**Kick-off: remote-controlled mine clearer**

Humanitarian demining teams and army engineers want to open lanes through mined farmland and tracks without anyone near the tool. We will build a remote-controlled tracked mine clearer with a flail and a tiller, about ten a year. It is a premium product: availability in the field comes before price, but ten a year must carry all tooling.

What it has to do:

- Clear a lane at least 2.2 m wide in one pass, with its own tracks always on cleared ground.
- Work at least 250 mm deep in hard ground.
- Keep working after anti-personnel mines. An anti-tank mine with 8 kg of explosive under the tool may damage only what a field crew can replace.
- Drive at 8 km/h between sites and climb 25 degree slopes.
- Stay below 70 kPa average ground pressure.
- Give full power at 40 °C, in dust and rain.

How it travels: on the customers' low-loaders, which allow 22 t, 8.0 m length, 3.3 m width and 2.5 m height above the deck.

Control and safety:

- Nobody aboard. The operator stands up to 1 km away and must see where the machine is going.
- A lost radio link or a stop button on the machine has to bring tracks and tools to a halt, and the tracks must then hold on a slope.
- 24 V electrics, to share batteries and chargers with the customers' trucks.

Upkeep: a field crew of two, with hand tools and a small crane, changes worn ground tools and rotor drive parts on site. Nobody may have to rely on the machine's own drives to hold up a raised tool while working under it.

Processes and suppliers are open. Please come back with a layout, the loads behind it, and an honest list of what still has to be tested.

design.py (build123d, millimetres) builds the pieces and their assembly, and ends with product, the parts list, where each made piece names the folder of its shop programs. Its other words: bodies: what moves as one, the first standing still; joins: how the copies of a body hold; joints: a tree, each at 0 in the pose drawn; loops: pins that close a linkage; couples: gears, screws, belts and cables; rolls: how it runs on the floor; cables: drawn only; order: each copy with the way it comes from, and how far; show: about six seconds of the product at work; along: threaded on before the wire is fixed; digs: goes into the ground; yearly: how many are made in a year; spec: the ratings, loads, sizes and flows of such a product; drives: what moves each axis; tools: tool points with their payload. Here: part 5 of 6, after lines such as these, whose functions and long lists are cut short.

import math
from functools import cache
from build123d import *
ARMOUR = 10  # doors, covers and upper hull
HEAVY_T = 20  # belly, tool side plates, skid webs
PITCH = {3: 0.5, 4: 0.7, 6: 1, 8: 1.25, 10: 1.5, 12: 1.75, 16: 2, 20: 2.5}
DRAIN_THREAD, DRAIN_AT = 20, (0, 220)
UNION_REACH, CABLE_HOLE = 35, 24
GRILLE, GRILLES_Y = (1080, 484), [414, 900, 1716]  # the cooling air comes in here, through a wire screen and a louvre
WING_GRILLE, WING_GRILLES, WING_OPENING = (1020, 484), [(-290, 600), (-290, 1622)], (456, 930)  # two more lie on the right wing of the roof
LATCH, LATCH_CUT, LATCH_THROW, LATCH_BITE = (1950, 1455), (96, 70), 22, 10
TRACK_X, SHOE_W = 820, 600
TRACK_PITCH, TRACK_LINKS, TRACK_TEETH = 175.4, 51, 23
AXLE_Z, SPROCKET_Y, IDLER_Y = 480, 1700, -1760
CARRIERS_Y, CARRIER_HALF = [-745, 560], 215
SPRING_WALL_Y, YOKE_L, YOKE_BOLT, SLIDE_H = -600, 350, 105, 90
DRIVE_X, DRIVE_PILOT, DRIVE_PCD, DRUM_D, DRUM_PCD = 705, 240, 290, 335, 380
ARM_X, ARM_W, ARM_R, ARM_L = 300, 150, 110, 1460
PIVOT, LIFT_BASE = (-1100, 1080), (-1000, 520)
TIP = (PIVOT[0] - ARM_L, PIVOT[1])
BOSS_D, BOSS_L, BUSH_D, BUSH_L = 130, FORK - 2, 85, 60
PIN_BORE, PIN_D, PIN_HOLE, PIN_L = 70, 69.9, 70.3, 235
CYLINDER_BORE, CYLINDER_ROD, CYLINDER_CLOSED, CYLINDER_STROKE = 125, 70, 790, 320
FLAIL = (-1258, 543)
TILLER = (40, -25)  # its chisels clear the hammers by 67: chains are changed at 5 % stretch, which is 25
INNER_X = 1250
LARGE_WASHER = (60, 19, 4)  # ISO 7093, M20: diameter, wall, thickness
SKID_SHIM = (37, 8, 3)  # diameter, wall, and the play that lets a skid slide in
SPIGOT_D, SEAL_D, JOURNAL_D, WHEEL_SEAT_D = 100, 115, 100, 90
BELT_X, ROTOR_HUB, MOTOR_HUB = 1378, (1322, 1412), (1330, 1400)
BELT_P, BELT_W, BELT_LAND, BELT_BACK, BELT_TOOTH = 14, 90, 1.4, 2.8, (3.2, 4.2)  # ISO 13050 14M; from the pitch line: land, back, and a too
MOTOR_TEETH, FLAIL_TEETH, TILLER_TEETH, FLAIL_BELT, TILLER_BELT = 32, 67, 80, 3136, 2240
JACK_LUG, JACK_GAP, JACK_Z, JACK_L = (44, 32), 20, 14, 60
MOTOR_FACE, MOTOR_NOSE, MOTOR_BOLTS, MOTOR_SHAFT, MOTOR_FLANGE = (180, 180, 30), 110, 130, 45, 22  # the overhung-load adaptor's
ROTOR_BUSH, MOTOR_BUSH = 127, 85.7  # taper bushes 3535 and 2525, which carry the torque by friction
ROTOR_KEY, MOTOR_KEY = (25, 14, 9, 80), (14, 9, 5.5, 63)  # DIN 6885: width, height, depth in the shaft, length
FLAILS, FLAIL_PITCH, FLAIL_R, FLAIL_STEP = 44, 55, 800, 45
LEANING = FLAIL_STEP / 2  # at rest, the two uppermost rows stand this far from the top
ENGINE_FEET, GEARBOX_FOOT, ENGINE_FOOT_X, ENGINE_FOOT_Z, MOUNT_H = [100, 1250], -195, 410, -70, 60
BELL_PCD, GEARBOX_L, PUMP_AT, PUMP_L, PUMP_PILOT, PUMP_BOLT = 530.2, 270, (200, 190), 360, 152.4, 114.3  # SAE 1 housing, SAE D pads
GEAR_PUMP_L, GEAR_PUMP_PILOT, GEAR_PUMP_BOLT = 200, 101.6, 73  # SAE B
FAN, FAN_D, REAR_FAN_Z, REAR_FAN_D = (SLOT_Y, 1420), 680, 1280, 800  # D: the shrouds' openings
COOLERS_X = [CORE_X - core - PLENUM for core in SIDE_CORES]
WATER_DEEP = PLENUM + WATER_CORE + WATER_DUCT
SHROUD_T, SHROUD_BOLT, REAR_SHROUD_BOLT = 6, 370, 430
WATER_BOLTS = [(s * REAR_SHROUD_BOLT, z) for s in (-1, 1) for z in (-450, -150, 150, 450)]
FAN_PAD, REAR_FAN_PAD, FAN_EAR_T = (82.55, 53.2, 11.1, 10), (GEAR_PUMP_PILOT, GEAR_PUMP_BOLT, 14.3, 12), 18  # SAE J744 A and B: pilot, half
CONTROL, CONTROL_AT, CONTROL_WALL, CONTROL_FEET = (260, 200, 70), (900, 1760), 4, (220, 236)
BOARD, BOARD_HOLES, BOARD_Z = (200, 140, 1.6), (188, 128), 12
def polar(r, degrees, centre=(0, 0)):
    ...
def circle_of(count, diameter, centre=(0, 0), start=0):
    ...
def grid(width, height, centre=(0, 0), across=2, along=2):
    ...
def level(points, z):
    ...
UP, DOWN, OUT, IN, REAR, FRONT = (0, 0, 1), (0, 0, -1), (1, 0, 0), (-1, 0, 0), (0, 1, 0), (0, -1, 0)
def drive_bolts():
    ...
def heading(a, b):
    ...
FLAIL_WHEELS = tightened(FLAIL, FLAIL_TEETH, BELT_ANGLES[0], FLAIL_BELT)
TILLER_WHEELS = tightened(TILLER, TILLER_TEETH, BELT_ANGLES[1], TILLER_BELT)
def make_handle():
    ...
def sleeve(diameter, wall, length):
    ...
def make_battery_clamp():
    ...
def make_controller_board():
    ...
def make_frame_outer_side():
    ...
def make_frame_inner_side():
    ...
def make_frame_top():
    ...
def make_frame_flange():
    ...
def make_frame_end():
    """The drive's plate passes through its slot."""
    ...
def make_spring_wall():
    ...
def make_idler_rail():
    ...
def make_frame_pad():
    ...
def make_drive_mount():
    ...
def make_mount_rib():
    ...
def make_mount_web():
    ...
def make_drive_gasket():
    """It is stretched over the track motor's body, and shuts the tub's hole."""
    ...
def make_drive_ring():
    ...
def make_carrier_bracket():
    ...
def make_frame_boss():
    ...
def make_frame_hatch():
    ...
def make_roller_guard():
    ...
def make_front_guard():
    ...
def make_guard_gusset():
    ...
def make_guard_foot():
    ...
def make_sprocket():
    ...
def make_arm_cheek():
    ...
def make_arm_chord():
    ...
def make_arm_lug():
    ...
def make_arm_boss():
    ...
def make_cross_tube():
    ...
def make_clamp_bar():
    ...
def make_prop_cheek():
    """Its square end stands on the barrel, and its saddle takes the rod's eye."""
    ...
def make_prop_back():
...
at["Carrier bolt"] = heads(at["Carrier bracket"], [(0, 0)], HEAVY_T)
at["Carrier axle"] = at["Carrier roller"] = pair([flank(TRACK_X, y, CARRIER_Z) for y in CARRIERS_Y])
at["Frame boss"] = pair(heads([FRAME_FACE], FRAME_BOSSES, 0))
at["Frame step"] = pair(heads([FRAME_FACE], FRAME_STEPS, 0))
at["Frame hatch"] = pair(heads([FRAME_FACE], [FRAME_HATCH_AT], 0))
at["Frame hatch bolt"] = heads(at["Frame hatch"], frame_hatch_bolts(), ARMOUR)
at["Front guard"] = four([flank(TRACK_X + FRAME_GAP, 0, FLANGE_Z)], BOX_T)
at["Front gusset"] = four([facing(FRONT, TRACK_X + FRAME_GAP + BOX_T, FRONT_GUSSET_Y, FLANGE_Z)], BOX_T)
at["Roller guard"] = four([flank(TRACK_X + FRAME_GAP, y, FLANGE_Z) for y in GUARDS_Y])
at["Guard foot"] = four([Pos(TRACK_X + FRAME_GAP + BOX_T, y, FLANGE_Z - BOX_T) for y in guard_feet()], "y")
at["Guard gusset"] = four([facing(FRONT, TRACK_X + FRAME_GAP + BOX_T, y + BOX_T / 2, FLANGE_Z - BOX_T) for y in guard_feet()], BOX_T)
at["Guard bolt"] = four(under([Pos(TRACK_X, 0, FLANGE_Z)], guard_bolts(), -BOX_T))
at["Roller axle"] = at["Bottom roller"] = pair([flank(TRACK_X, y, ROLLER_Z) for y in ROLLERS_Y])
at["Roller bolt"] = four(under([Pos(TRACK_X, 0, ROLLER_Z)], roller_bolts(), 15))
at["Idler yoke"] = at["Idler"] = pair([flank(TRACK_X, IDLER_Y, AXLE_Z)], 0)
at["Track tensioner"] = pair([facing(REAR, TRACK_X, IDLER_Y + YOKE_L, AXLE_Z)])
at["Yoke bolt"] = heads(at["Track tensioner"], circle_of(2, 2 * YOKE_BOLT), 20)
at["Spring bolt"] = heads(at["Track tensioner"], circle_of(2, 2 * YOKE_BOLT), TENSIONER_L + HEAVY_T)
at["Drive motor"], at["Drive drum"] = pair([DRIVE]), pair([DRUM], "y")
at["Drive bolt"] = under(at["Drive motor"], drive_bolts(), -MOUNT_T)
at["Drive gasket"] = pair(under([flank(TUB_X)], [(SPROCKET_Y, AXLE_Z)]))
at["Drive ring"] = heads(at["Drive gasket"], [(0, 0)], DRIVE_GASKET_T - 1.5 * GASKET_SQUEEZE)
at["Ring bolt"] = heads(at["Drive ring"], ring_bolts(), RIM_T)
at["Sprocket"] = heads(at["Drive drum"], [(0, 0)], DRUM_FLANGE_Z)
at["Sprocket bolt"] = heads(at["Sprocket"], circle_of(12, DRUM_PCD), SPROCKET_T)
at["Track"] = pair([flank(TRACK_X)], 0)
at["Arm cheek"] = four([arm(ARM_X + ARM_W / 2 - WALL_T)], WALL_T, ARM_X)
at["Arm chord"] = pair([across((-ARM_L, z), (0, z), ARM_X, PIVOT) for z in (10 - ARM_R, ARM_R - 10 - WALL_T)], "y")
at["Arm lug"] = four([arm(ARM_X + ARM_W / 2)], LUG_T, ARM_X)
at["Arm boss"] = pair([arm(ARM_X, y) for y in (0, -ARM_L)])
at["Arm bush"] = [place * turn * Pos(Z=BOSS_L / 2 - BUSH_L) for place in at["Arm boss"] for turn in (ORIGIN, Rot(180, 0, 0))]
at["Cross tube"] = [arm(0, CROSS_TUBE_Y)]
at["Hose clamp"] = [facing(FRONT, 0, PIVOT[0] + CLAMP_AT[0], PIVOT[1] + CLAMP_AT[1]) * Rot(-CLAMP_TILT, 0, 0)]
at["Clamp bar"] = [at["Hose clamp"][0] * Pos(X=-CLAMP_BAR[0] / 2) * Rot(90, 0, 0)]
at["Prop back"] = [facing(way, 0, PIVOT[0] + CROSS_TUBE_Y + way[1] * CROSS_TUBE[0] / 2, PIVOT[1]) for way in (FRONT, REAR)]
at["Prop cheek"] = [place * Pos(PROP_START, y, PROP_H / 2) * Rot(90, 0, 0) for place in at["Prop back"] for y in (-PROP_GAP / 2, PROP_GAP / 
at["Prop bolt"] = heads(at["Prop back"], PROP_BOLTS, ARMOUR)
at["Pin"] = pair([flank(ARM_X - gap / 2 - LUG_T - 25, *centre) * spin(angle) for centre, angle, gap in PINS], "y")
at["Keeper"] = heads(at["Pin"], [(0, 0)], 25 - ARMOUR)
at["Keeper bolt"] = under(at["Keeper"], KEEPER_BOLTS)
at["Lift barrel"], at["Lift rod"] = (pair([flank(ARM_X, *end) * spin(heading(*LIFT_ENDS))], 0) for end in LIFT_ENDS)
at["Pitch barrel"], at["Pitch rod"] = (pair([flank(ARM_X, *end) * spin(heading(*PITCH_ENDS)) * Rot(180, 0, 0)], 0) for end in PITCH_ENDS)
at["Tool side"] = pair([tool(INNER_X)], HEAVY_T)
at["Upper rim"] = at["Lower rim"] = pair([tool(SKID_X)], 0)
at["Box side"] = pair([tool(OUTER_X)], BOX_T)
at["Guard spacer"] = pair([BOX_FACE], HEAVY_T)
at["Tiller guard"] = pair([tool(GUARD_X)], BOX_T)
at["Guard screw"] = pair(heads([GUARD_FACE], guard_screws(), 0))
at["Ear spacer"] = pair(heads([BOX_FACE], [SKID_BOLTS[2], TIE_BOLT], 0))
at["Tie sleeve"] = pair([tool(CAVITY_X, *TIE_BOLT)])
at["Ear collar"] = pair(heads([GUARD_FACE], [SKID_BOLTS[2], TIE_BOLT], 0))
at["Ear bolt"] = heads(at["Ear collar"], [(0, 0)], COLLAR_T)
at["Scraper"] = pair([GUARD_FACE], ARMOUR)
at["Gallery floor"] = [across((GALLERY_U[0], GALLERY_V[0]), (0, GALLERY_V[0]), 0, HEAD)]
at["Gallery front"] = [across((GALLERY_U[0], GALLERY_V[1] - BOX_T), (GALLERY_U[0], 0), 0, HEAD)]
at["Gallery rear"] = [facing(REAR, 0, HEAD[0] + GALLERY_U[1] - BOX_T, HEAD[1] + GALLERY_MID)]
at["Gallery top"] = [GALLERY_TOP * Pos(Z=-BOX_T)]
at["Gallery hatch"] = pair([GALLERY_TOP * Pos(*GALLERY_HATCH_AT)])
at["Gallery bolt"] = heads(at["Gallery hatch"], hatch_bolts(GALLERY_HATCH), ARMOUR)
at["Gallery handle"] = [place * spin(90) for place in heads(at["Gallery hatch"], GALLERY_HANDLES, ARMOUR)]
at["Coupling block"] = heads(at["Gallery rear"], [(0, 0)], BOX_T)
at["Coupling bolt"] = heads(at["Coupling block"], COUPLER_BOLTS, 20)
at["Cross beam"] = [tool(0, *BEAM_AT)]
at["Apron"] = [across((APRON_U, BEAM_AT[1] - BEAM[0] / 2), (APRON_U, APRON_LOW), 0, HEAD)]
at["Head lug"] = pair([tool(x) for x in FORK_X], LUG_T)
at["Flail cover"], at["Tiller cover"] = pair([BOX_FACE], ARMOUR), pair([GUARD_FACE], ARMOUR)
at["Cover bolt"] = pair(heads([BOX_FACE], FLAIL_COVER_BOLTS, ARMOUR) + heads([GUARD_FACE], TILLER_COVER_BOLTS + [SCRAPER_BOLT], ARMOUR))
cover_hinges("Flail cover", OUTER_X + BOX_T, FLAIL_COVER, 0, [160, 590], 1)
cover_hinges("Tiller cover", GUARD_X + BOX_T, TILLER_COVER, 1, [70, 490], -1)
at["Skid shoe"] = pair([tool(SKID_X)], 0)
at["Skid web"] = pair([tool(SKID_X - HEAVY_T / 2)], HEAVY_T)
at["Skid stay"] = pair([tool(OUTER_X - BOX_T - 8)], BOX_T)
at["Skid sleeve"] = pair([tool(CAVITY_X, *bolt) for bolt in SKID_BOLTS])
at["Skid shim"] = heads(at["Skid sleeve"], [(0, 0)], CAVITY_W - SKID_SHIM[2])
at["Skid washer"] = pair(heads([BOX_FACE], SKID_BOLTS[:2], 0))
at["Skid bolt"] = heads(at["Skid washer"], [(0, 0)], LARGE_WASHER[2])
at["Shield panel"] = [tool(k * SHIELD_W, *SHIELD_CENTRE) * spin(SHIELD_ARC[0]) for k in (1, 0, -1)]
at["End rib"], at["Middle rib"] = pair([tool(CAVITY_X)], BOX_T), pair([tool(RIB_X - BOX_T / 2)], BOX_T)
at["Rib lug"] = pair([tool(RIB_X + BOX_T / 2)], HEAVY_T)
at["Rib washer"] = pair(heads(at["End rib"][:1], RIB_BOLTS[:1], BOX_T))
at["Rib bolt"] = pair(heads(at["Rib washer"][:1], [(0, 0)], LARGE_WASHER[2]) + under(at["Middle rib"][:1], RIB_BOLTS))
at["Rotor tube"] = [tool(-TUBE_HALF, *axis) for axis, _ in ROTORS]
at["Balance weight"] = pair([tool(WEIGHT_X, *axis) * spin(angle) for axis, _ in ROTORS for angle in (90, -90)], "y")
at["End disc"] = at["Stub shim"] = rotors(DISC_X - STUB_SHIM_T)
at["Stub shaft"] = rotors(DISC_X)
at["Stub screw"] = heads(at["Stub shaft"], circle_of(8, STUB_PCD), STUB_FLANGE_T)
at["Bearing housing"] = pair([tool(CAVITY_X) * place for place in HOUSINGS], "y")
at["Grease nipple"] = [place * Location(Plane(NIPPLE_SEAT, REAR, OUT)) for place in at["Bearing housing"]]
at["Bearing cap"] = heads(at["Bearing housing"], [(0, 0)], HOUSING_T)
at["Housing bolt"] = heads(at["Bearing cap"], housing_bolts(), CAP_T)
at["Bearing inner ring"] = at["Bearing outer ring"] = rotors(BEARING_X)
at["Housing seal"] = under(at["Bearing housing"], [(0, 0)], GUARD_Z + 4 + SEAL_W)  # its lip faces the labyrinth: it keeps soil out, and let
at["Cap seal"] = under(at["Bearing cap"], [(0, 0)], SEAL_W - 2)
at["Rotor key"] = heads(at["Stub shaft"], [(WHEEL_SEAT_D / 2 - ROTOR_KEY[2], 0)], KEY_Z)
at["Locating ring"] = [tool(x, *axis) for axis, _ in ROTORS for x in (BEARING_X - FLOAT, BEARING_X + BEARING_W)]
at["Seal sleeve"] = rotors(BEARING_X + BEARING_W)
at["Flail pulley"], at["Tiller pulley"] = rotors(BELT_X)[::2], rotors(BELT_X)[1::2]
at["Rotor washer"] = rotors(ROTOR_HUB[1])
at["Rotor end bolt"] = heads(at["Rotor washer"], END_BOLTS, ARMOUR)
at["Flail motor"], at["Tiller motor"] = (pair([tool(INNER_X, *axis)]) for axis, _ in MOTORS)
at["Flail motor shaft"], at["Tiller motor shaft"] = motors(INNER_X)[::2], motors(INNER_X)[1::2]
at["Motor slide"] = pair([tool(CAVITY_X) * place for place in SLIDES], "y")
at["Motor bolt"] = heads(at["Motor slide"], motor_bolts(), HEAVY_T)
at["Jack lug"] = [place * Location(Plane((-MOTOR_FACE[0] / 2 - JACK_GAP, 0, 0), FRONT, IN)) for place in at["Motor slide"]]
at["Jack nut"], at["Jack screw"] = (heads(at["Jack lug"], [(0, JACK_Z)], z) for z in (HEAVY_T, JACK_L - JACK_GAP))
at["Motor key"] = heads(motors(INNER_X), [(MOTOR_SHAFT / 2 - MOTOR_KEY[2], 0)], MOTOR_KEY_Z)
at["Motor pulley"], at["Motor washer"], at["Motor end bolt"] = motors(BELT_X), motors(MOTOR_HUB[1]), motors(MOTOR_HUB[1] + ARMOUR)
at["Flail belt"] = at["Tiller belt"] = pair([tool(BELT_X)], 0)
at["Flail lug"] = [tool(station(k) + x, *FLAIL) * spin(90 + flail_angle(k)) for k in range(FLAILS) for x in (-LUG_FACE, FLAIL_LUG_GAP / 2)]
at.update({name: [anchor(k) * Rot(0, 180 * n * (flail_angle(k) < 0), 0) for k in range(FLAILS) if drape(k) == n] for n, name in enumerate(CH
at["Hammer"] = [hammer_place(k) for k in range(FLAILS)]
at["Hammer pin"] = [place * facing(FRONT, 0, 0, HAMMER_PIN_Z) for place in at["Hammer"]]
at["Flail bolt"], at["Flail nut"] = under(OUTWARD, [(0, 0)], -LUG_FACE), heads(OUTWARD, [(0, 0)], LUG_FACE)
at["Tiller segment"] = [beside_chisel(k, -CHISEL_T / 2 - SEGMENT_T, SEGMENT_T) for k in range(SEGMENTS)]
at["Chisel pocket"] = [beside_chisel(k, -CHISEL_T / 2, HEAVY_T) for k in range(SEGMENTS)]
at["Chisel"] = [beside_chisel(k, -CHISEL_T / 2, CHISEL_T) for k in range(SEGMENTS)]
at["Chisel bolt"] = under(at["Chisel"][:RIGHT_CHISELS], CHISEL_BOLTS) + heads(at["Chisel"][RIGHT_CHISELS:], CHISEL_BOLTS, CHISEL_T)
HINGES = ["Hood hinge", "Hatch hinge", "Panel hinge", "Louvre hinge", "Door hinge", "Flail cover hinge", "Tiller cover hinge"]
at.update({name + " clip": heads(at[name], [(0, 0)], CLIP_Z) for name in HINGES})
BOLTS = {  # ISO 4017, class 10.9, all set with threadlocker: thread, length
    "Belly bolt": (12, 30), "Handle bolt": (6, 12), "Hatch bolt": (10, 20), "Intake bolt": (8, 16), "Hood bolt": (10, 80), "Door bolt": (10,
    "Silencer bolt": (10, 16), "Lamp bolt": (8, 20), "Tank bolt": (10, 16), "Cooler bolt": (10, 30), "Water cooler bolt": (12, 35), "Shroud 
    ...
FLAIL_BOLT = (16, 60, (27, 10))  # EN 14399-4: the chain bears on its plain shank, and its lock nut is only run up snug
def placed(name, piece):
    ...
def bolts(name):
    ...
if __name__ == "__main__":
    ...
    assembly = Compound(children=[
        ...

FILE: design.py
        *bolts("Engine bolt"),  # Engine bolt
        *bolts("Bell bolt"),  # Bell bolt
        *placed("Piston pump", make_piston_pump()),  # Piston pump
        *bolts("Pump bolt"),  # Pump bolt
        *placed("Gear pump", make_gear_pump()),  # Gear pump
        *bolts("Gear pump bolt"),  # Gear pump bolt
        *placed("Air cleaner", make_air_cleaner()),  # Air cleaner
        *bolts("Cleaner bolt"),  # Cleaner bolt
        *placed("Battery", make_battery()),  # Battery
        *placed("Battery clamp", make_battery_clamp()),  # Battery clamp
        *bolts("Clamp bolt"),  # Clamp bolt
        *placed("Box mount", rubber_mount(30, 20, 8, 10)),  # Box mount
        *placed("Control box", make_control_box()),  # Control box
        *placed("Controller board", make_controller_board()),  # Controller board
        *placed("Board screw", cap_screw(3, 8, 5.5, 3)),  # Board screw
        *placed("Control lid", make_control_lid()),  # Control lid
        *placed("Lid screw", cap_screw(4, 16, 7, 4)),  # Lid screw
        *placed("Radio receiver", footed_box(110, 90)),  # Radio receiver
        *placed("Fuse box", footed_box(140, 90, 50)),  # Fuse box
        *placed("Stop box", make_stop_box()),  # Stop box
        *placed("Stop button", make_stop_button()),  # Stop button
        *placed("Rear camera", make_rear_camera()),  # Rear camera
        *bolts("Foot bolt"),  # Foot bolt
        *placed("Cable grommet", grommet(CABLE_HOLE, ARMOUR - 1)),  # Cable grommet
        *placed("Frame outer side", make_frame_outer_side()),  # Frame outer side
        *placed("Frame inner side", make_frame_inner_side()),  # Frame inner side
        *placed("Frame top", make_frame_top()),  # Frame top
        *placed("Frame flange", make_frame_flange()),  # Frame flange
        *placed("Frame end", make_frame_end()),  # Frame end
        *placed("Spring wall", make_spring_wall()),  # Spring wall
        *placed("Idler rail", make_idler_rail()),  # Idler rail
        *placed("Frame pad", make_frame_pad()),  # Frame pad
        *bolts("Frame bolt"),  # Frame bolt
        *placed("Drive mount", make_drive_mount()),  # Drive mount
        *placed("Mount rib", make_mount_rib()),  # Mount rib
        *placed("Mount web", make_mount_web()),  # Mount web
        *placed("Carrier bracket", make_carrier_bracket()),  # Carrier bracket
        *bolts("Carrier bolt"),  # Carrier bolt
        *placed("Carrier axle", make_carrier_axle()),  # Carrier axle
        *placed("Carrier roller", make_carrier_shell()),  # Carrier roller
        *placed("Frame boss", make_frame_boss()),  # Frame boss
        *placed("Frame step", make_handle()),  # Frame step
        *placed("Frame hatch", make_frame_hatch()),  # Frame hatch
        *bolts("Frame hatch bolt"),  # Frame hatch bolt
        *placed("Front guard", make_front_guard()),  # Front guard
        *placed("Front gusset", make_guard_gusset()),  # Front gusset
        *placed("Roller guard", make_roller_guard()),  # Roller guard
        *placed("Guard foot", make_guard_foot()),  # Guard foot
        *placed("Guard gusset", make_guard_gusset()),  # Guard gusset
        *bolts("Guard bolt"),  # Guard bolt
        *placed("Roller axle", make_roller_axle()),  # Roller axle
        *placed("Bottom roller", make_roller_shell()),  # Bottom roller
        *bolts("Roller bolt"),  # Roller bolt
        *placed("Idler yoke", make_idler_yoke()),  # Idler yoke
        *placed("Idler", make_idler_wheel()),  # Idler
        *placed("Track tensioner", make_track_tensioner()),  # Track tensioner
        *bolts("Yoke bolt"),  # Yoke bolt
        *bolts("Spring bolt"),  # Spring bolt
        *placed("Drive motor", make_drive_motor()),  # Drive motor
        *placed("Drive drum", make_drive_drum()),  # Drive drum
        *bolts("Drive bolt"),  # Drive bolt
        *placed("Drive gasket", make_drive_gasket()),  # Drive gasket
        *placed("Drive ring", make_drive_ring()),  # Drive ring
        *bolts("Ring bolt"),  # Ring bolt
        *placed("Sprocket", make_sprocket()),  # Sprocket
        *bolts("Sprocket bolt"),  # Sprocket bolt
        *placed("Track", make_track()),  # Track
        *placed("Arm cheek", make_arm_cheek()),  # Arm cheek
        *placed("Arm chord", make_arm_chord()),  # Arm chord
        *placed("Arm lug", make_arm_lug()),  # Arm lug
        *placed("Arm boss", make_arm_boss()),  # Arm boss
        *placed("Arm bush", sleeve(BUSH_D + 0.08, (BUSH_D + 0.08 - PIN_BORE) / 2, BUSH_L)),  # Arm bush
        *placed("Cross tube", make_cross_tube()),  # Cross tube
        *placed("Clamp bar", make_clamp_bar()),  # Clamp bar
        *placed("Hose clamp", make_hose_clamp()),  # Hose clamp
        *placed("Prop back", make_prop_back()),  # Prop back
        *placed("Prop cheek", make_prop_cheek()),  # Prop cheek
        *bolts("Prop bolt"),  # Prop bolt
        *placed("Pin", make_pin()),  # Pin
        *placed("Keeper", make_keeper()),  # Keeper
        *bolts("Keeper bolt"),  # Keeper bolt
        *placed("Lift barrel", cylinder_barrel(True)),  # Lift barrel
        *placed("Lift rod", make_cylinder_rod()),  # Lift rod
        *placed("Pitch barrel", cylinder_barrel(False)),  # Pitch barrel
        *placed("Pitch rod", make_cylinder_rod()),  # Pitch rod
        *placed("Tool side", make_tool_side()),  # Tool side
        *placed("Upper rim", make_upper_rim()),  # Upper rim
        *placed("Lower rim", make_lower_rim()),  # Lower rim
        *placed("Box side", make_box_side()),  # Box side
        *placed("Guard spacer", make_guard_spacer()),  # Guard spacer
        *placed("Tiller guard", make_tiller_guard()),  # Tiller guard
        *placed("Guard screw", sunk_screw(8, 25, SUNK_HEAD)),  # Guard screw
        *placed("Ear spacer", make_ear_spacer()),  # Ear spacer
        *placed("Tie sleeve", make_tie_sleeve()),  # Tie sleeve
        *placed("Ear collar", make_ear_collar()),  # Ear collar
        *bolts("Ear bolt"),  # Ear bolt
        *placed("Scraper", make_scraper()),  # Scraper
        *placed("Gallery floor", make_gallery_floor()),  # Gallery floor
        *placed("Gallery front", make_gallery_front()),  # Gallery front
        *placed("Gallery rear", make_gallery_rear()),  # Gallery rear
        *placed("Gallery top", make_gallery_top()),  # Gallery top
        *placed("Gallery hatch", make_gallery_hatch()),  # Gallery hatch
        *bolts("Gallery bolt"),  # Gallery bolt
        *placed("Gallery handle", make_handle()),  # Gallery handle
        *placed("Coupling block", make_coupling_block()),  # Coupling block
        *bolts("Coupling bolt"),  # Coupling bolt
        *placed("Cross beam", make_cross_beam()),  # Cross beam
        *placed("Apron", make_apron()),  # Apron
        *placed("Head lug", make_head_lug()),  # Head lug
        *placed("Flail cover", make_flail_cover()),  # Flail cover
        *placed("Tiller cover", make_tiller_cover()),  # Tiller cover
        *bolts("Cover bolt"),  # Cover bolt
        *placed("Flail cover hinge", hinge_half(True)),  # Flail cover hinge
        *placed("Flail cover hinge socket", hinge_half(False)),  # Flail cover hinge socket
        *placed("Flail cover hinge clip", make_hinge_clip()),  # Flail cover hinge clip
        *placed("Flail cover strap", make_hinge_strap()),  # Flail cover strap
        *placed("Tiller cover hinge", hinge_half(True)),  # Tiller cover hinge
        *placed("Tiller cover hinge socket", hinge_half(False)),  # Tiller cover hinge socket
        *placed("Tiller cover hinge clip", make_hinge_clip()),  # Tiller cover hinge clip
        *placed("Tiller cover strap", make_hinge_strap()),  # Tiller cover strap
        *placed("Skid shoe", make_skid_shoe()),  # Skid shoe
        *placed("Skid web", make_skid_web()),  # Skid web
        *placed("Skid stay", make_skid_stay()),  # Skid stay
        *placed("Skid sleeve", make_skid_sleeve()),  # Skid sleeve
        *placed("Skid shim", sleeve(*SKID_SHIM)),  # Skid shim
        *placed("Skid washer", sleeve(*LARGE_WASHER)),  # Skid washer
        *bolts("Skid bolt"),  # Skid bolt
        *placed("Shield panel", make_shield_panel()),  # Shield panel
        *placed("End rib", make_end_rib()),  # End rib
        *placed("Middle rib", make_middle_rib()),  # Middle rib
        *placed("Rib lug", make_rib_lug()),  # Rib lug
        *placed("Rib washer", sleeve(*LARGE_WASHER)),  # Rib washer
        *bolts("Rib bolt"),  # Rib bolt
        *placed("Rotor tube", make_rotor_tube()),  # Rotor tube
        *placed("Balance weight", make_balance_weight()),  # Balance weight
        *placed("End disc", make_end_disc()),  # End disc
        *placed("Stub shim", make_stub_shim()),  # Stub shim
        *placed("Stub shaft", make_stub_shaft()),  # Stub shaft
        *placed("Stub screw", cap_screw(16, 55, 24, 16)),  # Stub screw
        *placed("Bearing housing", make_bearing_housing()),  # Bearing housing
        *placed("Grease nipple", make_grease_nipple()),  # Grease nipple
        *placed("Bearing cap", make_bearing_cap()),  # Bearing cap
        *bolts("Housing bolt"),  # Housing bolt
        *placed("Bearing inner ring", make_bearing_inner()),  # Bearing inner ring
        *placed("Bearing outer ring", make_bearing_outer()),  # Bearing outer ring
        *placed("Housing seal", make_shaft_seal()),  # Housing seal
        *placed("Cap seal", make_shaft_seal()),  # Cap seal
        *placed("Rotor key", parallel_key(ROTOR_KEY)),  # Rotor key
        *placed("Locating ring", make_locating_ring()),  # Locating ring
        *placed("Seal sleeve", make_seal_sleeve()),  # Seal sleeve
        *placed("Flail pulley", pulley(FLAIL_TEETH, WHEEL_SEAT_D, ROTOR_BUSH, ROTOR_HUB, ROTOR_KEY)),  # Flail pulley
        *placed("Tiller pulley", pulley(TILLER_TEETH, WHEEL_SEAT_D, ROTOR_BUSH, ROTOR_HUB, ROTOR_KEY)),  # Tiller pulley
        *placed("Rotor washer", make_rotor_washer()),  # Rotor washer
        *bolts("Rotor end bolt"),  # Rotor end bolt
        *placed("Flail motor", motor_case(FLAIL_MOTOR_L)),  # Flail motor
        *placed("Tiller motor", motor_case(TILLER_MOTOR_L)),  # Tiller motor
        *placed("Flail motor shaft", make_motor_shaft()),  # Flail motor shaft
        *placed("Tiller motor shaft", make_motor_shaft()),  # Tiller motor shaft
        *bolts("Motor bolt"),  # Motor bolt
        *placed("Motor slide", make_motor_slide()),  # Motor slide
        *placed("Jack lug", make_jack_lug()),  # Jack lug
        *placed("Jack nut", make_jack_nut()),  # Jack nut
        *bolts("Jack screw"),  # Jack screw
        *placed("Motor key", parallel_key(MOTOR_KEY)),  # Motor key
        *placed("Motor pulley", pulley(MOTOR_TEETH, MOTOR_SHAFT, MOTOR_BUSH, MOTOR_HUB, MOTOR_KEY, 8)),  # Motor pulley
        *placed("Motor washer", make_motor_washer()),  # Motor washer
        *bolts("Motor end bolt"),  # Motor end bolt
        *placed("Flail belt", toothed_belt(FLAIL_WHEELS)),  # Flail belt
        *placed("Tiller belt", toothed_belt(TILLER_WHEELS)),  # Tiller belt
        *placed("Flail lug", make_flail_lug()),  # Flail lug
        *placed("Flail chain", flail_chain(180)),  # Flail chain
        *placed("Flail chain leaning", flail_chain(LEANING)),  # Flail chain leaning
        *placed("Hammer", make_hammer()),  # Hammer
        *placed("Hammer pin", make_hammer_pin()),  # Hammer pin
        *placed("Flail bolt", hex_bolt(*FLAIL_BOLT)),  # Flail bolt
        *placed("Flail nut", lock_nut(16)),  # Flail nut
        *placed("Tiller segment", make_tiller_segment()),  # Tiller segment
        *placed("Chisel pocket", make_chisel_pocket()),  # Chisel pocket
        *placed("Chisel", make_chisel()),  # Chisel
        *bolts("Chisel bolt"),  # Chisel bolt
    ])

# ---- The product

def copies(*names):
    return [f"{name}-{k + 1}" for name in names for k in range(len(at[name]))]


def share(k, n, *names):
    """The k-th of n equal shares of each piece's copies."""
    return [copy for name in names for copy in copies(name)[k * len(at[name]) // n:(k + 1) * len(at[name]) // n]]


def joined(how, name, *others):
    """Each copy with the copies of the other pieces that lie in the same share."""
    return [[a, b, how] for other in others for n in [min(len(at[name]), len(at[other]))] for k in range(n) for a in share(k, n, name) for b in share(k, n, other)]


def welds(name, *others):
    return joined("weld", name, *others)


def place_of(copy):
    name, _, number = copy.rpartition("-")
    return at[name][int(number) - 1]


def put(what, way=None, travel=100, path=None, **words):
    """Steps for a piece or a list of copies. Ways hold for the left side and are mirrored on the right; without one, each copy comes along its own axis."""
    steps = {}
    for copy in copies(what) if isinstance(what, str) else what:
        side = -1 if place_of(copy).position.X < -1 or copy in TURNED_OVER else 1
        if path:
            move = {"path": [[side * x, y, z] for x, y, z in path]}
        else:
            move = {"from": [side * way[0], *way[1:]] if way else [round(v, 4) + 0 for v in Plane(place_of(copy)).z_dir], "travel": travel}
        steps.setdefault(str(move), {"put": [], **move, **words})["put"].append(copy)
    return list(steps.values())


def fetch(what, way, travel, *stations):
    """Steps for what lies deep inside: it leaves along its way, or its axis, and then passes stations such as ("x", 0), given for the left side."""
    steps = []
    for copy in sorted(copies(what) if isinstance(what, str) else what, key=lambda c: (-round(abs(place_of(c).position.X)), -place_of(c).position.Y)):
        plane = Plane(place_of(copy))
        moves = [(Vector(way) if way else plane.z_dir) * travel]
        for axis, value in stations:
            here, unit = sum(moves, plane.origin), Vector(*[float(axis == name) for name in "xyz"])
            moves.append(unit * ((-value if axis == "x" and plane.origin.X < 0 else value) - here.dot(unit)))
        steps.append({"put": [copy], "path": [[round(v, 2) + 0 for v in move] for move in moves if move.length > 0.1]})
    return steps


def screw(what, *stations):
    chosen = copies(what) if isinstance(what, str) else what
    travel = BOLTS[chosen[0].rpartition("-")[0]][1] + 2
    return fetch(chosen, None, travel, *stations) if stations else put(chosen, travel=travel)


def group(name, *steps):
    return [{"group": name, "steps": [step for some in steps for step in some]}]


def bring(name, way=None, travel=300, path=None, side=0):
    mirror_x = (1, -1)[side]
    move = {"path": [[mirror_x * x, y, z] for x, y, z in path]} if path else {"from": [mirror_x * way[0], *way[1:]], "travel": travel}
    return [{"put": ["@" + name], **move}]


def first(*chosen):
    return [{"put": list(chosen)}]


def tapped(thread, starts, way, depth, male=False, pitch=None):
    return [{"male": male, "d": thread, "pitch": pitch or PITCH[thread], "from": list(p), "to": list(Vector(p) + Vector(way) * depth)} for p in starts]


def made(material, finish, *names):
    return {name: {"folder": SHARED.get(name, name).lower().replace(" ", "_"), "material": material, "finish": finish} for name in names}


def bought(what, finish, kilograms, material="steel", threads=None):
    return {"bought": what, "finish": finish, "material": material, "grams": round(kilograms * 1000), **({"threads": threads} if threads else {})}


def chain_of(k):
    return f"{CHAINS[drape(k)]}-{sum(drape(j) == drape(k) for j in range(k + 1))}"


SIDES, TANKS, INNER_PLATES, SIDE_COOLERS = ["left", "right"], ["Fuel", "Oil"], ["Tank inner side", "Oil tank inner side"], ["Charge-air cooler", "Oil cooler"]
ALOFT = [("x", 0), ("z", 2300)]  # in to the middle and out through the top
TURNED_OVER = ["Right fender-1", "Front fender-2"]
SHARED = {"Hatch handle": "Handle", "Gallery handle": "Handle", "Hood handle": "Handle", "Rear slat": "Louvre slat", "Frame step": "Handle", "Front gusset": "Guard gusset", "Flail cover strap": "Hinge strap", "Tiller cover strap": "Hinge strap", "Panel eye": "Stay eye"}
GREEN, RUST, DARK, YELLOW, GREY = "#5f7449 paint", "#74431f paint", "#33302e paint", "#d9a514 paint", "dark grey paint"
EARTH = "#54392c paint"
WEAR, S355 = "wear steel 450 HB", "structural steel S355"
CYLINDER = "hydraulic cylinder 125/70 x 320, 180 bar, with load-holding valves and stroke sensor"
LIFT_CYLINDER = CYLINDER + ", and a 24 V float valve that bypasses them through a 2.5 mm orifice"
FINAL_DRIVE = "crawler final drive, automatic two-speed piston motor 140 cm3 with planetary gearbox 45:1, spring brake and speed sensor, 22 kNm"
FLAIL_MOTOR_NAME = "hydraulic piston motor 130 cm3, 420 bar, with face-mounted overhung-load adaptor and speed sensor"
TILLER_MOTOR_NAME = "hydraulic piston motor 180 cm3, 350 bar, with face-mounted overhung-load adaptor and speed sensor"
FAN_MOTOR_NAME = "hydraulic gear motor 19 cm3, SAE A, reversible, with drain port and fan hub"
REAR_FAN_MOTOR_NAME = "hydraulic gear motor 45 cm3, SAE B, reversible, with drain port and fan hub"
STRUT_NAME = "gas strut 14/28, stroke 250, 790 long, 750 N, with eyes and a catch that locks it when extended"
HINGE_NAME, LATCH_NAME, BEARING_NAME = "weld-on hinge 20 x 100 with a through pin, grooved for a circlip", "paddle latch with sprung pawl", "spherical roller bearing 22220, 100 x 180 x 46"
ROLLER_NAME, CARRIER_NAME, IDLER_NAME = "track roller, single flange, sealed, 160", "carrier roller, sealed, 140", "front idler with yoke, sealed, 530"

pieces = {
    **made(WEAR, GREEN, "Belly plate", "Glacis", "Tub side", "Rear plate", "Front side", "Rear side", "Cheek", "Nose plate", "Nose wing", "Roof plate", "Left roof wing", "Right roof wing",
           "Belly hatch", "Nose hatch", "Roof hatch", "Roof grille", "Hood plate", "Hood crown", "Hood cheek", "Side panel", "Louvre door", "Rear door", "Tool side", "Box side", "Tiller guard", "Flail cover",
           "Tiller cover", "Scraper", "Gallery floor", "Gallery front", "Gallery top", "Gallery hatch", "Apron", "Shield panel", "Wing grille", "Hood lip", "Skid shoe"),
    **made(S355, GREEN, "Bulkhead", "Tow lug", "Pivot bracket", "Engine bed", "Front fender", "Left fender", "Right fender", "Mudguard", "Bay wall", "Lamp cheek", "Lamp roof", "Handrail",
           "Battery tray", "Battery stop", "Battery clamp", "Hatch handle", "Hood post", "Louvre slat", "Frame outer side", "Frame inner side", "Frame top", "Frame flange", "Frame end", "Spring wall", "Idler rail",
           "Frame pad", "Drive mount", "Mount rib", "Carrier bracket", "Frame boss", "Frame step", "Frame hatch", "Front guard", "Front gusset", "Roller guard", "Guard foot", "Guard gusset",
           "Arm cheek", "Arm chord", "Arm lug", "Arm boss", "Cross tube", "Keeper", "Upper rim", "Lower rim", "Guard spacer", "Ear spacer", "Tie sleeve", "Gallery rear", "Cross beam", "Head lug",
           "Flail cover strap", "Tiller cover strap", "Skid web", "Skid stay", "Skid sleeve", "End rib", "Middle rib", "Rib lug", "Bearing housing", "Bearing cap",
           "Gallery handle", "Motor slide", "Jack lug", "Back beam", "Rear slat", "Hood handle", "Hood lug", "Strut bracket", "Tank cleat", "Mount web", "Drive ring",
           "Tub frame", "Rear tub frame", "Grille cheek", "Grille slat", "Hood flashing", "Pipe flashing", "Stay eye", "Panel eye", "Prop back", "Prop cheek", "Clamp bar"),
    **made(S355, "zinc steel", "Ear collar", "Rotor washer", "Motor washer"),
    **made(S355, "steel", "Locating ring", "Stub shim"),
    **made(S355, EARTH, "Rotor tube", "End disc", "Flail lug", "Tiller segment", "Chisel pocket", "Balance weight"),
    **made("mild steel S235", GREY, "Tank floor", "Fuel tank shell", "Oil tank shell", "Tank outer side", "Tank inner side", "Oil tank inner side", "Tank baffle", "Fan shroud", "Rear fan shroud", "Fan ring", "Rear fan ring"),
    **made("stainless steel 304", "stainless steel", "Heat shield", "Inlet pipe"),
    **made("stainless steel 304", "grey steel", "Tail pipe"),
    **made("alloy steel 42CrMo4", "blackened steel", "Pin", "Stub shaft"),
    **made("alloy steel 42CrMo4", RUST, "Sprocket"),
    **made("alloy steel 42CrMo4", "steel", "Seal sleeve"),
    **made("case-hardening steel 16MnCr5", DARK, "Hammer"),
    **made(WEAR, EARTH, "Chisel"),
    **made("rubber NBR", "black rubber", "Belly gasket", "Drive gasket"),
    **made("FR4", "green", "Controller board"),
    **{name: {"bought": f"ISO4017 M{thread}x{length}"} for name, (thread, length) in BOLTS.items()},
    **{name + half: bought(HINGE_NAME, GREEN, kilograms, "mild steel S235") for name in HINGES for half, kilograms in (("", 0.165), (" socket", 0.075))},
    **{name + " clip": {"bought": "shaft circlip DIN 471 12 x 1, groove 11.5 x 1.1", "material": "spring steel", "finish": "blackened spring steel", "grams": 0.5, "flexible": True} for name in HINGES},
    **{name: bought("flail chain 13 x 45, alloy steel, quenched and tempered to grade 80, breaks at 212 kN, eleven links with a long end link", DARK, 1.85, "alloy steel 42CrMo4") for name in CHAINS},
    "Hammer pin": bought("coiled spring pin ISO 8748 16 x 40, heavy duty", "blackened spring steel", 0.045, "spring steel"),
    **{name: bought("large washer ISO 7093 M20, 22 x 60 x 4", "zinc steel", 0.077) for name in ("Skid washer", "Rib washer")},
    **{f"{name} screen": bought(f"woven wire screen {w} x {h}, mesh 4, wire 1, with bound edges", GREEN, 3, "stainless steel 304") for name, (w, h) in (("Roof", GRILLE), ("Wing", WING_GRILLE))},
    "Fan motor nut": {"bought": f"ISO7040 M{FAN_PAD[3]}"}, "Rear fan motor nut": {"bought": f"ISO7040 M{REAR_FAN_PAD[3]}"},
    "Bilge valve": bought("push-in duckbill drain valve for a 24 mm hole, nbr", "black rubber", 0.012, "rubber"),
    "Earth boss": bought("weld-on earth boss M12, with bolt and washers", "zinc steel", 0.17, "mild steel S235"),
    "Stub screw": {"bought": "ISO4762 M16x55"}, "Lid screw": {"bought": "ISO4762 M4x16"}, "Board screw": {"bought": "ISO4762 M3x8"}, "Flail nut": {"bought": "ISO7040 M16"},
    "Guard screw": {"bought": "ISO10642 M8x25", "finish": GREEN}, "Jack nut": {"bought": "ISO4032 M12"},
    "Grease nipple": bought("grease nipple M10x1, DIN 71412 A, straight", "zinc steel", 0.0061, "zinc steel", tapped(10, [(0, 0, -5.5)], UP, 5.5, True, 1)),
    "Skid shim": bought("pack of shim washers 21 x 37, picked to fill the gap", "steel", 0.017),
    "Flail bolt": bought("structural bolt EN 14399-4, 16 x 60, class 10.9, short thread", "steel", 0.14, threads=tapped(16, [(0, 0, -32)], DOWN, 28, True)),
    "Rotor key": bought("parallel key DIN6885 A 25 x 14 x 80", "steel", 0.2), "Motor key": bought("parallel key DIN6885 A 14 x 9 x 63", "steel", 0.06),
    "Arm bush": bought("plain bush ISO4379 70 x 85 x 60, self-lubricating", "bronze", 0.96, "phosphor bronze"),
    "Bearing inner ring": bought(BEARING_NAME, "steel", 3), "Bearing outer ring": bought(BEARING_NAME, "steel", 1.9),
    **{name: bought("rotary shaft seal 115 x 140 x 12, type AS, nbr", "black rubber", 0.12, "rubber") for name in ("Housing seal", "Cap seal")},
    **{f"{name} belt": bought(f"timing belt round-tooth 14 mm, {BELT_W} wide, endless, {length} long, carbon cords", "black rubber", length * 0.0007, "rubber") for name, length in (("Flail", FLAIL_BELT), ("Tiller", TILLER_BELT))},
    **{f"{name} pulley": bought(f"timing pulley 14M, {count} teeth, {BELT_W} mm belt, {bush}, bore {bore}, keyway", "blackened steel", kilograms) for name, count, bush, bore, kilograms in (
        ("Flail", FLAIL_TEETH, "with taper bush 3535", WHEEL_SEAT_D, 26), ("Tiller", TILLER_TEETH, "with taper bush 3535", WHEEL_SEAT_D, 33), ("Motor", MOTOR_TEETH, "flanged, with taper bush 2525", MOTOR_SHAFT, 8))},
    "Flail motor": bought(FLAIL_MOTOR_NAME, GREY, 46, threads=tapped(16, level(motor_bolts(), 0), DOWN, MOTOR_FLANGE)),
    "Tiller motor": bought(TILLER_MOTOR_NAME, GREY, 62, threads=tapped(16, level(motor_bolts(), 0), DOWN, MOTOR_FLANGE)),
    "Flail motor shaft": bought(FLAIL_MOTOR_NAME, "steel", 4, threads=tapped(16, [(0, 0, MOTOR_END)], DOWN, 32)),
    "Tiller motor shaft": bought(TILLER_MOTOR_NAME, "steel", 4, threads=tapped(16, [(0, 0, MOTOR_END)], DOWN, 32)),
    "Coupling block": bought("hydraulic multi-coupling plate with manifold, 4 x 1 1/4 inch, leak line and plug", "zinc steel", 22),
    "Hose clamp": bought("stacked hose clamp DIN 3015, heavy, on a weld plate", "zinc steel", 3, "mild steel S235"),
    "Large union": bought("weld-in bulkhead union ISO 8434-1 38 S, M52 x 2, 420 bar", "steel", 0.95, "mild steel S235"),
    "Small union": bought("weld-in bulkhead union ISO 8434-1 16 S, M24 x 1.5", "steel", 0.45, "mild steel S235"),

    "Drain plug": bought("screw plug DIN908 M20x1.5, steel, hexagon socket 10, with sealant", "zinc steel", 0.042, threads=tapped(DRAIN_THREAD, [(0, 0, 0)], DOWN, 14, True, 1.5)),
    "Strut rod": bought(STRUT_NAME, "chrome", 0.55), "Strut tube": bought(STRUT_NAME, "black paint", 0.6),
    "Strut screw": bought("shoulder screw ISO 7379 10 x 16, M8", "blackened steel", 0.025, threads=tapped(8, [(0, 0, 0)], DOWN, 13, True)),
    "Cable grommet": bought("push-in grommet for a 24 mm hole", "black rubber", 0.005, "rubber"),
    "Lift barrel": bought(LIFT_CYLINDER, GREEN, 48), "Lift rod": bought(LIFT_CYLINDER, "chrome", 38), "Pitch barrel": bought(CYLINDER, GREEN, 48), "Pitch rod": bought(CYLINDER, "chrome", 38),
    "Track": bought(f"track chain, pitch {TRACK_PITCH}, {TRACK_LINKS} links with single-grouser shoes {SHOE_W}", RUST, 1200),
    "Bottom roller": bought(ROLLER_NAME, GREEN, 26), "Roller axle": bought(ROLLER_NAME, GREEN, 10),
    "Carrier roller": bought(CARRIER_NAME, GREEN, 16),
    "Carrier axle": bought(CARRIER_NAME, GREEN, 6, threads=tapped(16, [(0, 0, CARRIER_HALF)], DOWN, 32) + tapped(16, [(0, 0, -CARRIER_HALF)], UP, 32)),
    "Idler": bought(IDLER_NAME, GREEN, 105), "Idler yoke": bought(IDLER_NAME, GREEN, 55, threads=tapped(16, [(YOKE_L, 0, s * YOKE_BOLT) for s in (-1, 1)], IN, 32)),
    "Track tensioner": bought("track adjuster with grease cylinder and recoil damper", GREY, 70, threads=tapped(16, [(s * YOKE_BOLT, 0, TENSIONER_L) for s in (-1, 1)], DOWN, 25)),
    "Drive motor": bought(FINAL_DRIVE, GREEN, 105, threads=tapped(16, level(drive_bolts(), 0), UP, 30)),
    "Drive drum": bought(FINAL_DRIVE, GREEN, 115, threads=tapped(16, level(circle_of(12, DRUM_PCD), DRUM_FLANGE_Z), DOWN, 30)),
    "Engine": bought("diesel engine, six cylinders, 18 l, 570 kW, SAE 1, with lagged manifold and turbocharger, starter and alternator 24 V 100 A", YELLOW, 1700, "cast iron", tapped(10, BELL_BOLTS, REAR, 30)),
    "Splitter gearbox": bought("pump splitter gearbox with flexible coupling, step-up 1.4, SAE 1 to 4 x SAE D, with feet", GREY, 330, "cast iron", tapped(20, pump_pads(), REAR, 32)),
    "Piston pump": bought("variable axial piston pump 165 cm3, closed loop, 420 bar, with its own 26 cm3 charge pump and filter, flushing and relief valves, brake port and 24 V control", DARK, 96, "cast iron", tapped(12, [(s * GEAR_PUMP_BOLT, 0, PUMP_L) for s in (-1, 1)], DOWN, 25)),
    "Gear pump": bought("tandem gear pump 2 x 38 cm3, SAE B, 210 bar", DARK, 18, "cast iron"),
    "Engine mount": bought("rubber buffer mount 100 x 60 M16, fail-safe, stud and tapped hole", "black rubber", 1.3, threads=tapped(16, [(0, 0, 0)], DOWN, 20, True) + tapped(16, [(0, 0, MOUNT_H)], DOWN, 24)),
    "Box mount": bought("rubber buffer mount 30 x 20 M8, stud and tapped hole", "black rubber", 0.05, threads=tapped(8, [(0, 0, 0)], DOWN, 10, True) + tapped(8, [(0, 0, 20)], DOWN, 12)),
    "Panel buffer": bought("rubber buffer 40 x 22 M8", "black rubber", 0.05, threads=tapped(8, [(0, 0, 0)], DOWN, 10, True)),
    "Water cooler": bought("water cooler 900 x 1080, core 820 x 1000 x 140, with plenum, duct, header tank, pressure cap and level switch", "aluminium", 140, "aluminium",
                           tapped(12, level(grid(2 * REAR_SHROUD_BOLT, 2 * REAR_SHROUD_BOLT), 0), UP, 25) + tapped(12, level(WATER_BOLTS, WATER_DEEP), DOWN, 25)),
    "Charge-air cooler": bought("charge-air cooler 780 x 780, core 100 deep, with plenum and duct", "aluminium", 65, "aluminium", tapped(12, level(grid(2 * SHROUD_BOLT, 2 * SHROUD_BOLT), 0), UP, 25)),
    "Duct seal": bought("self-adhesive foam strip 25 x 10, EPDM, laid as a frame", "black rubber", 0.12, "foam"),
    "Oil cooler": bought("oil cooler 780 x 780, core 160 deep, 500 l/min, with 3 bar bypass valve, plenum and duct", "aluminium", 130, "aluminium", tapped(12, level(grid(2 * SHROUD_BOLT, 2 * SHROUD_BOLT), 0), UP, 25)),
    "Fan motor": bought(FAN_MOTOR_NAME, DARK, 6),
    "Fan shaft": bought(FAN_MOTOR_NAME, "steel", 0.8, threads=tapped(8, level(FAN_HUB_BOLTS, FAN_HUB_Z), DOWN, 18)),
    "Fan": bought("axial impeller 670, twelve aerofoil blades", "black plastic", 4.5, "PA6-GF30"),
    "Fan guard": bought("wire finger guard 700", "zinc steel", 2.9),
    "Rear fan motor": bought(REAR_FAN_MOTOR_NAME, DARK, 11),
    "Rear fan shaft": bought(REAR_FAN_MOTOR_NAME, "steel", 0.8, threads=tapped(8, level(FAN_HUB_BOLTS, FAN_HUB_Z), DOWN, 18)),
    "Rear fan": bought("axial impeller 790, twelve aerofoil blades", "black plastic", 5.5, "PA6-GF30"), "Rear fan guard": bought("wire finger guard 820", "zinc steel", 4),
    "Valve block": bought("valve block with four inlets, for lift, pitch, side fans and rear fan, 24 V coils, with relief valves, float valve and two fan-reversing valves", "zinc steel", 60, threads=tapped(33, [(-150, 0, 85)], OUT, 22, pitch=2)),
    "Accumulator": bought("diaphragm accumulator 1.4 l, 250 bar, M33 x 2", DARK, 6, threads=tapped(33, [(0, 0, 0)], DOWN, 20, True, 2)),
    "Return filter": bought("return filter 10 um, 800 l/min, with blockage switch", DARK, 12),
    "Air cleaner": bought("two-stage air cleaner 380 with brackets", DARK, 28),
    "Intake cap": bought("air intake rain cap 220", GREEN, 2.5),
    "Silencer": bought("exhaust silencer 250 x 620, double-walled and insulated", "stainless steel", 22, "stainless steel 304"),
    "Filler cap": bought("weld-in filler neck 70, bent, with breather cap and strainer", "zinc steel", 2.2, "mild steel S235"),
    "Tank fitting": bought("weld-in half coupling G 2", "steel", 0.6, "mild steel S235"),
    "Suction fitting": bought("weld-in half coupling G 4", "steel", 1.2, "mild steel S235"), "Drain cock": bought("drain cock G 3/4 on a weld-in socket", "zinc steel", 0.5, "mild steel S235"),
    "Tank sender": bought("level and temperature sender 480, on a weld-in socket", "zinc steel", 0.7, "mild steel S235"),
    "Clean-out cover": bought("cleaning cover 260 with gasket and bolts, on a weld-in ring", "zinc steel", 5, "mild steel S235"),
    "Lamp": bought("LED work lamp 24 V 20 W with radio camera", "black plastic", 1.4, "aluminium", tapped(8, [(s * 55, 0, 0) for s in (-1, 1)], UP, 16)),
    "Battery": bought("lead-acid starter battery 12 V 180 Ah, EN 50342 type B", "black plastic", 45, "PP"),
    "Control box": bought("sealed enclosure 260 x 200 x 75, IP67, with seven cable glands: six M20 for cables of 5 to 14, one M12 for 3 to 7", "grey paint", 1.9, "aluminium", tapped(4, level(LID_SCREWS, CONTROL[2]), DOWN, 16) + tapped(3, level(grid(*BOARD_HOLES), BOARD_Z), DOWN, 9)),
    "Control lid": bought("lid with gasket for enclosure 260 x 200", "grey paint", 0.7, "aluminium"),
    "Radio receiver": bought("radio remote control receiver 24 V, CAN, with two stop relays", YELLOW, 1.5, "PA6"),
    "Fuse box": bought("fuse box with battery isolator 24 V 500 A and negative bar", "black plastic", 2.2, "PA6"),
    "Stop box": bought("emergency stop station, 2 NC", YELLOW, 0.25, "PC"), "Stop button": bought("emergency stop station, 2 NC", "red plastic", 0.05, "PA6"),
    "Rear camera": bought("radio camera 24 V 3 W, wide angle, with infrared lamps", "black plastic", 0.5, "aluminium"),
    "Aerial": bought("vehicle aerial in radome, M10 stud", "white plastic", 0.4, "PC", tapped(10, [(0, 0, 0)], DOWN, 12, True)),
    "Latch": bought(LATCH_NAME, "stainless steel", 0.6), "Latch pawl": bought(LATCH_NAME, "stainless steel", 0.1),
    "Flush handle": bought("flush pull handle", GREEN, 0.6),
}
pieces["Jack lug"]["threads"] = tapped(12, [(0, JACK_Z, HEAVY_T)], DOWN, HEAVY_T)

ROTOR_ENDS = ["End disc", "Stub shim", "Stub shaft", "Stub screw", "Bearing inner ring", "Seal sleeve", "Rotor key", "Rotor washer", "Rotor end bolt"]
PIN_SET = ["Pin", "Keeper", "Keeper bolt"]


def rotor_ends(r):
    return share(r, 4, *ROTOR_ENDS) + share(r + 2, 4, *ROTOR_ENDS)


def weights(r):
    return share(r, 4, "Balance weight") + share(r + 2, 4, "Balance weight")


def tank_ports(s):
    return share(s, 2, "Tank fitting", "Drain cock") + copies("Suction fitting") * s


def pin_sets(*numbers):
    return [copy for n in numbers for k in (n, n + len(PINS)) for copy in share(k, 2 * len(PINS), *PIN_SET)]


def hinge(name, base, moves, place, axis=OUT, **words):
    return {"name": name, "type": "hinge", "on": base, "moves": moves, "at": list(place), "axis": list(axis), **words}


bodies = {
    "hull": ["Belly plate-1"],
    "arms": copies("Arm cheek", "Arm chord", "Arm lug", "Arm boss", "Arm bush", "Cross tube", "Clamp bar", "Hose clamp", "Prop back", "Prop cheek", "Prop bolt") + pin_sets(2, 3),
    "head": pin_sets(4, 5) + copies(
        "Tool side", "Upper rim", "Lower rim", "Box side", "Guard spacer", "Tiller guard", "Ear spacer", "Tie sleeve", "Ear collar", "Ear bolt", "Scraper", "Gallery floor", "Gallery front", "Gallery rear",
        "Gallery top", "Gallery hatch", "Gallery bolt", "Coupling block", "Coupling bolt", "Cross beam", "Apron", "Head lug", "Flail cover", "Tiller cover", "Cover bolt", "Flail cover hinge",
        "Flail cover hinge socket", "Flail cover strap", "Tiller cover hinge", "Tiller cover hinge socket", "Tiller cover strap", "Skid shoe", "Skid web", "Skid stay", "Skid sleeve", "Skid bolt",
        "Shield panel", "End rib", "Middle rib", "Rib lug", "Rib bolt", "Bearing housing", "Bearing cap", "Housing bolt", "Bearing outer ring", "Housing seal", "Cap seal", "Flail motor", "Tiller motor",
        "Motor bolt", "Motor slide", "Jack lug", "Jack nut", "Jack screw", "Locating ring", "Grease nipple", "Flail belt", "Tiller belt", "Guard screw", "Skid shim", "Gallery handle",
        "Flail cover hinge clip", "Tiller cover hinge clip", "Skid washer", "Rib washer"),
    "flail": ["Rotor tube-1"] + rotor_ends(0) + weights(0) + copies("Flail pulley", "Flail lug", "Flail bolt", "Flail nut"),
    "tiller": ["Rotor tube-2"] + rotor_ends(1) + weights(1) + copies("Tiller pulley", "Tiller segment", "Chisel pocket", "Chisel", "Chisel bolt"),
}
joints = [
    hinge("lift", "hull", "arms", (0, *PIVOT), IN, range=[-24, 10]),
    hinge("pitch", "arms", "head", (0, *TIP), IN, range=[-10, 20]),
    hinge("flail", "head", "flail", tool(0, *FLAIL).position),
    hinge("tiller", "head", "tiller", tool(0, *TILLER).position),
]
loops, couples, drives = [], [], []
for k in range(FLAILS):
    bodies[f"chain {k + 1}"] = [chain_of(k), f"Hammer-{k + 1}", f"Hammer pin-{k + 1}"]
    joints.append(hinge(f"chain {k + 1}", "flail", f"chain {k + 1}", anchor(k).position, slack=True))
for copy in copies("Bottom roller", "Carrier roller"):
    bodies[copy.lower()] = [copy]
    joints.append(hinge(copy.lower(), "hull", copy.lower(), place_of(copy).position))

for s, side in enumerate(SIDES):
    n, x = s + 1, (1, -1)[s]
    bodies[f"{side} sprocket"], bodies[f"{side} idler"] = share(s, 2, "Drive drum", "Sprocket", "Sprocket bolt"), [f"Idler-{n}"]
    bodies[f"{side} fan"] = share(s, 2, "Fan shaft", "Fan") + share(s, 3, "Fan bolt")
    bodies[f"{side} door"], bodies[f"{side} latch"] = share(s, 2, "Rear door", "Door hinge socket", "Latch", "Latch bolt"), [f"Latch pawl-{n}"]
    joints += [
        hinge(f"{side} track", "hull", f"{side} sprocket", (x * TRACK_X, SPROCKET_Y, AXLE_Z)),
        hinge(f"{side} idler", "hull", f"{side} idler", (x * TRACK_X, IDLER_Y, AXLE_Z)),
        hinge(f"{side} fan", "hull", f"{side} fan", (x * COOLERS_X[s], *FAN)),
        hinge(f"{side} door", "hull", f"{side} door", at["Door hinge"][2 * s].position, (0, 0, -x), range=[0, 171], after={f"{side} latch": LATCH_THROW}, holds_by=[f"Latch pawl-{n}", f"Rear side-{n}"]),
        {"name": f"{side} latch", "type": "slide", "on": f"{side} door", "moves": f"{side} latch", "at": list(at["Latch"][s].position), "axis": list(FRONT), "range": [0, LATCH_THROW], "holds_by": [f"Latch pawl-{n}", f"Latch-{n}"]},
    ]
    couples.append({"follows": f"{side} idler", "drive": f"{side} track", "between": [f"Idler-{n}", f"Sprocket-{n}"], "belt": f"Track-{n}"})
    drives += [
        {"joint": f"{side} track", "by": [f"Drive motor-{n}", f"Drive drum-{n}"], "rated": 22000, "peak": 28000, "speed": 500, "brake": True},
        {"joint": f"{side} fan", "by": [f"Fan motor-{n}", f"Fan shaft-{n}"], "rated": 50, "peak": 55, "speed": 14400},
    ]
    for r, rotor in enumerate(("Flail", "Tiller")):
        shaft = f"{side} {rotor.lower()} motor"
        bodies[shaft] = [f"{rotor} motor shaft-{n}"] + share(2 * s + r, 4, "Motor key", "Motor pulley", "Motor washer", "Motor end bolt")
        joints.append(hinge(shaft, "head", shaft, tool(x * INNER_X, *MOTORS[r][0]).position))
        couples.append({"follows": shaft, "drive": rotor.lower(), "between": [f"Motor pulley-{2 * s + r + 1}", f"{rotor} pulley-{n}"], "belt": f"{rotor} belt-{n}"})
    for cylinder, base, (foot, eye) in (("Lift", "hull", LIFT_ENDS), ("Pitch", "head", PITCH_ENDS)):
        barrel, rod, out = f"{side} {cylinder.lower()} barrel", f"{side} {cylinder.lower()} rod", math.dist(foot, eye) - CYLINDER_CLOSED
        bodies[barrel], bodies[rod] = [f"{cylinder} barrel-{n}"], [f"{cylinder} rod-{n}"]
        joints += [hinge(barrel, base, barrel, (x * ARM_X, *foot)),
                   {"name": rod, "type": "slide", "on": barrel, "moves": rod, "at": [x * ARM_X, *eye], "axis": [0, *polar(1, heading(foot, eye))], "range": [-out, CYLINDER_STROKE - out]}]
        loops.append({"between": [rod, "arms"], "at": [x * ARM_X, *eye], "axis": list(OUT)})
# All three fans blow outward, so cool air comes in through the five screened louvres of the roof and passes batteries and electrics before any cooler.
# On a 35 C day, against the losses of inlets, cores and outlets: rear fan, 12 kW, 6.6 m3/s take up to 305 kW from the water, which brings 230;
#   side fans, 10 and 11 kW: 4.5 m3/s take up to 165 kW from the oil, which brings 146, and 5.2 m3/s take the 125 kW of the charge air.
bodies["rear fan"] = copies("Rear fan shaft", "Rear fan") + share(2, 3, "Fan bolt")
joints.append(hinge("rear fan", "hull", "rear fan", at["Rear fan"][0].position, REAR))
drives.append({"joint": "rear fan", "by": ["Rear fan motor-1", "Rear fan shaft-1"], "rated": 110, "peak": 130, "speed": 12000})
# Each of these four axes has the same cylinder or motor on both sides. The left one is named, and the ratings are for the two together
# The cylinders are rated at 180 bar where their lever is shortest, and what is called their brake is their load-holding valves
# At 2100 engine rpm each pump gives 465 l/min: the flail turns at 800 rpm with up to 400 bar, the tiller at 350 rpm on 335 l/min with up to 330 bar.
# Its own charge pump gives 70 l/min, for 40 of leakage at most. Four gear sections give 103 l/min each: side fans 96, rear fan 95, lift 78, pitch 89.
drives += [
    {"joint": "lift", "by": ["Lift barrel-1", "Lift rod-1"], "rated": 195000, "peak": 210000, "speed": 6, "brake": True},
    {"joint": "pitch", "by": ["Pitch barrel-1", "Pitch rod-1"], "rated": 120000, "peak": 145000, "speed": 8, "brake": True},
    {"joint": "flail", "by": ["Flail motor-1", "Flail motor shaft-1"], "rated": 3000, "peak": 3300, "speed": 4800},
    {"joint": "tiller", "by": ["Tiller motor-1", "Tiller motor shaft-1"], "rated": 4100, "peak": 4250, "speed": 2100},
]

# Welds are MAG fillet or corner welds, and TIG on the stainless pipes; wear plate is preheated.
# Brackets and lugs that share a pin are bored first, and welded on a ground mandrel through all their holes, as no machine takes hull, arm frame or head
# A rotor's tube is pressed straight once its lugs or segments are on. Its end discs go in last, both on one ground mandrel that keeps them square and in line.
# With its stubs bolted on, it is spun on a balancing machine and trimmed in two planes to grade G16, by spreading the two weights at each end before they are welded
joins = [
    *welds("Belly plate", "Glacis", "Tub side", "Bulkhead", "Pivot bracket", "Rear plate"), *welds("Tub side", "Glacis", "Bulkhead", "Engine bed", "Rear plate", "Front fender", "Mudguard"),
    *[[frame, plate, "weld"] for frame in copies("Tub frame", "Rear tub frame") for plate in copies("Belly plate", "Tub side")],
    *welds("Bulkhead", "Pivot bracket", "Bay wall", "Back beam", "Large union", "Small union", "Strut bracket"), *welds("Back beam", "Tub side"), *welds("Rear plate", "Rear slat", "Tow lug", "Left fender", "Right fender", "Rear side", "Roof plate", "Left roof wing", "Right roof wing"),
    *[[f"{side.title()} {piece}-1", f"{other}-{s + 1}", "weld"] for s, side in enumerate(SIDES) for piece, other in (("fender", "Tub side"), ("fender", "Rear side"), ("roof wing", "Rear side"), ("roof wing", "Nose wing"))],
    *welds("Front fender", "Bay wall", "Front side", "Cheek", "Tank cleat"), *welds("Front side", "Rear side", "Cheek", "Nose wing", "Panel hinge", "Stay eye"), *welds("Rear side", "Mudguard", "Louvre hinge", "Door hinge"),
    *welds("Nose plate", "Bay wall", "Cheek", "Nose wing", "Roof plate", "Hood hinge", "Hatch hinge"), *welds("Nose hatch", "Hatch hinge socket"), *welds("Nose wing", "Cheek", "Lamp cheek"), *welds("Lamp roof", "Lamp cheek"),
    *welds("Roof plate", "Left roof wing", "Right roof wing"), *welds("Battery tray", "Left fender", "Battery stop"), *welds("Left fender", "Earth boss"), *joined("press", "Rear plate", "Bilge valve"),
    *[[rail, plate, "weld"] for k, plate in enumerate(("Nose wing-1", "Left roof wing-1", "Nose wing-2", "Right roof wing-1")) for rail in share(k, 4, "Handrail")],
    *welds("Hood plate", "Hood crown", "Hood cheek", "Hood hinge socket", "Hood lug"), *welds("Hood crown", "Hood cheek", "Hood post", "Hood handle", "Hood lip"), *welds("Hood lip", "Hood cheek"), *welds("Roof grille", "Hatch handle"),
    *[[cheek_, other, "weld"] for k, frame in enumerate(copies("Roof grille", "Wing grille")) for cheek_ in share(k, len(GRILLES), "Grille cheek") for other in (frame, *share(k, len(GRILLES), "Grille slat"))],
    *welds("Fan shroud", "Fan ring"), *welds("Rear fan shroud", "Rear fan ring"), *welds("Prop back", "Prop cheek"),
    *welds("Side panel", "Panel hinge socket", "Panel eye"), *welds("Louvre door", "Louvre hinge socket", "Louvre slat"), *welds("Rear door", "Door hinge socket"), *welds("Silencer", "Tail pipe", "Inlet pipe"),
    *welds("Tank floor", "Tank baffle", "Tank outer side"), *welds("Tank outer side", "Clean-out cover"),
    *[[f"{plate}-1", other, "weld"] for s, plate in enumerate(INNER_PLATES) for other in (f"Tank floor-{s + 1}", f"{TANKS[s]} tank shell-1", *tank_ports(s))],
    *[[f"{tank} tank shell-1", other, "weld"] for s, tank in enumerate(TANKS) for other in share(s, 2, "Tank floor", "Tank outer side", "Filler cap", "Tank sender")],
    *[[ring, plate, "press"] for ring, plate in zip(copies("Cable grommet"), copies("Nose wing", "Rear plate", "Rear plate") + 3 * copies("Bulkhead"))],
    *[[seal, pack, "glue"] for seal, pack in zip(copies("Duct seal"), copies(*SIDE_COOLERS))],
    *welds("Frame top", "Frame outer side", "Frame inner side", "Spring wall", "Frame end", "Carrier bracket"), *welds("Frame outer side", "Spring wall", "Frame end", "Frame boss", "Frame step"),
    *welds("Frame inner side", "Spring wall", "Frame end", "Frame pad"), *welds("Frame flange", "Frame end", "Front guard", "Front gusset"),
    *welds("Drive mount", "Frame end", "Frame top", "Mount rib"), *welds("Mount rib", "Frame end", "Mount web"), ["Drive mount-1", "Frame flange-2", "weld"], ["Drive mount-2", "Frame flange-4", "weld"],
    *[[f"{piece}-{k + 1}", f"Frame {('outer', 'inner')[k % 2]} side-{k // 2 + 1}", "weld"] for piece in ("Frame flange", "Idler rail") for k in range(4)],
    *welds("Front guard", "Front gusset"), *welds("Roller guard", "Guard foot", "Guard gusset"), *welds("Guard foot", "Guard gusset"),
    *welds("Arm cheek", "Arm lug"), *[[cheek_, other, "weld"] for s in (0, 1) for cheek_ in share(s, 2, "Arm cheek") for other in share(s, 2, "Arm chord", "Arm boss")],
    ["Cross tube-1", "Arm cheek-2", "weld"], ["Cross tube-1", "Arm cheek-4", "weld"], *joined("press", "Arm boss", "Arm bush"),
    ["Clamp bar-1", "Arm lug-2", "weld"], ["Clamp bar-1", "Arm lug-4", "weld"], *welds("Clamp bar", "Hose clamp"),
    *welds("Gallery floor", "Gallery front", "Gallery rear", "Cross beam"), *welds("Gallery top", "Gallery front", "Gallery rear", "Rib lug"), *welds("Cross beam", "Apron", "Head lug"), *welds("Gallery rear", "Head lug"),
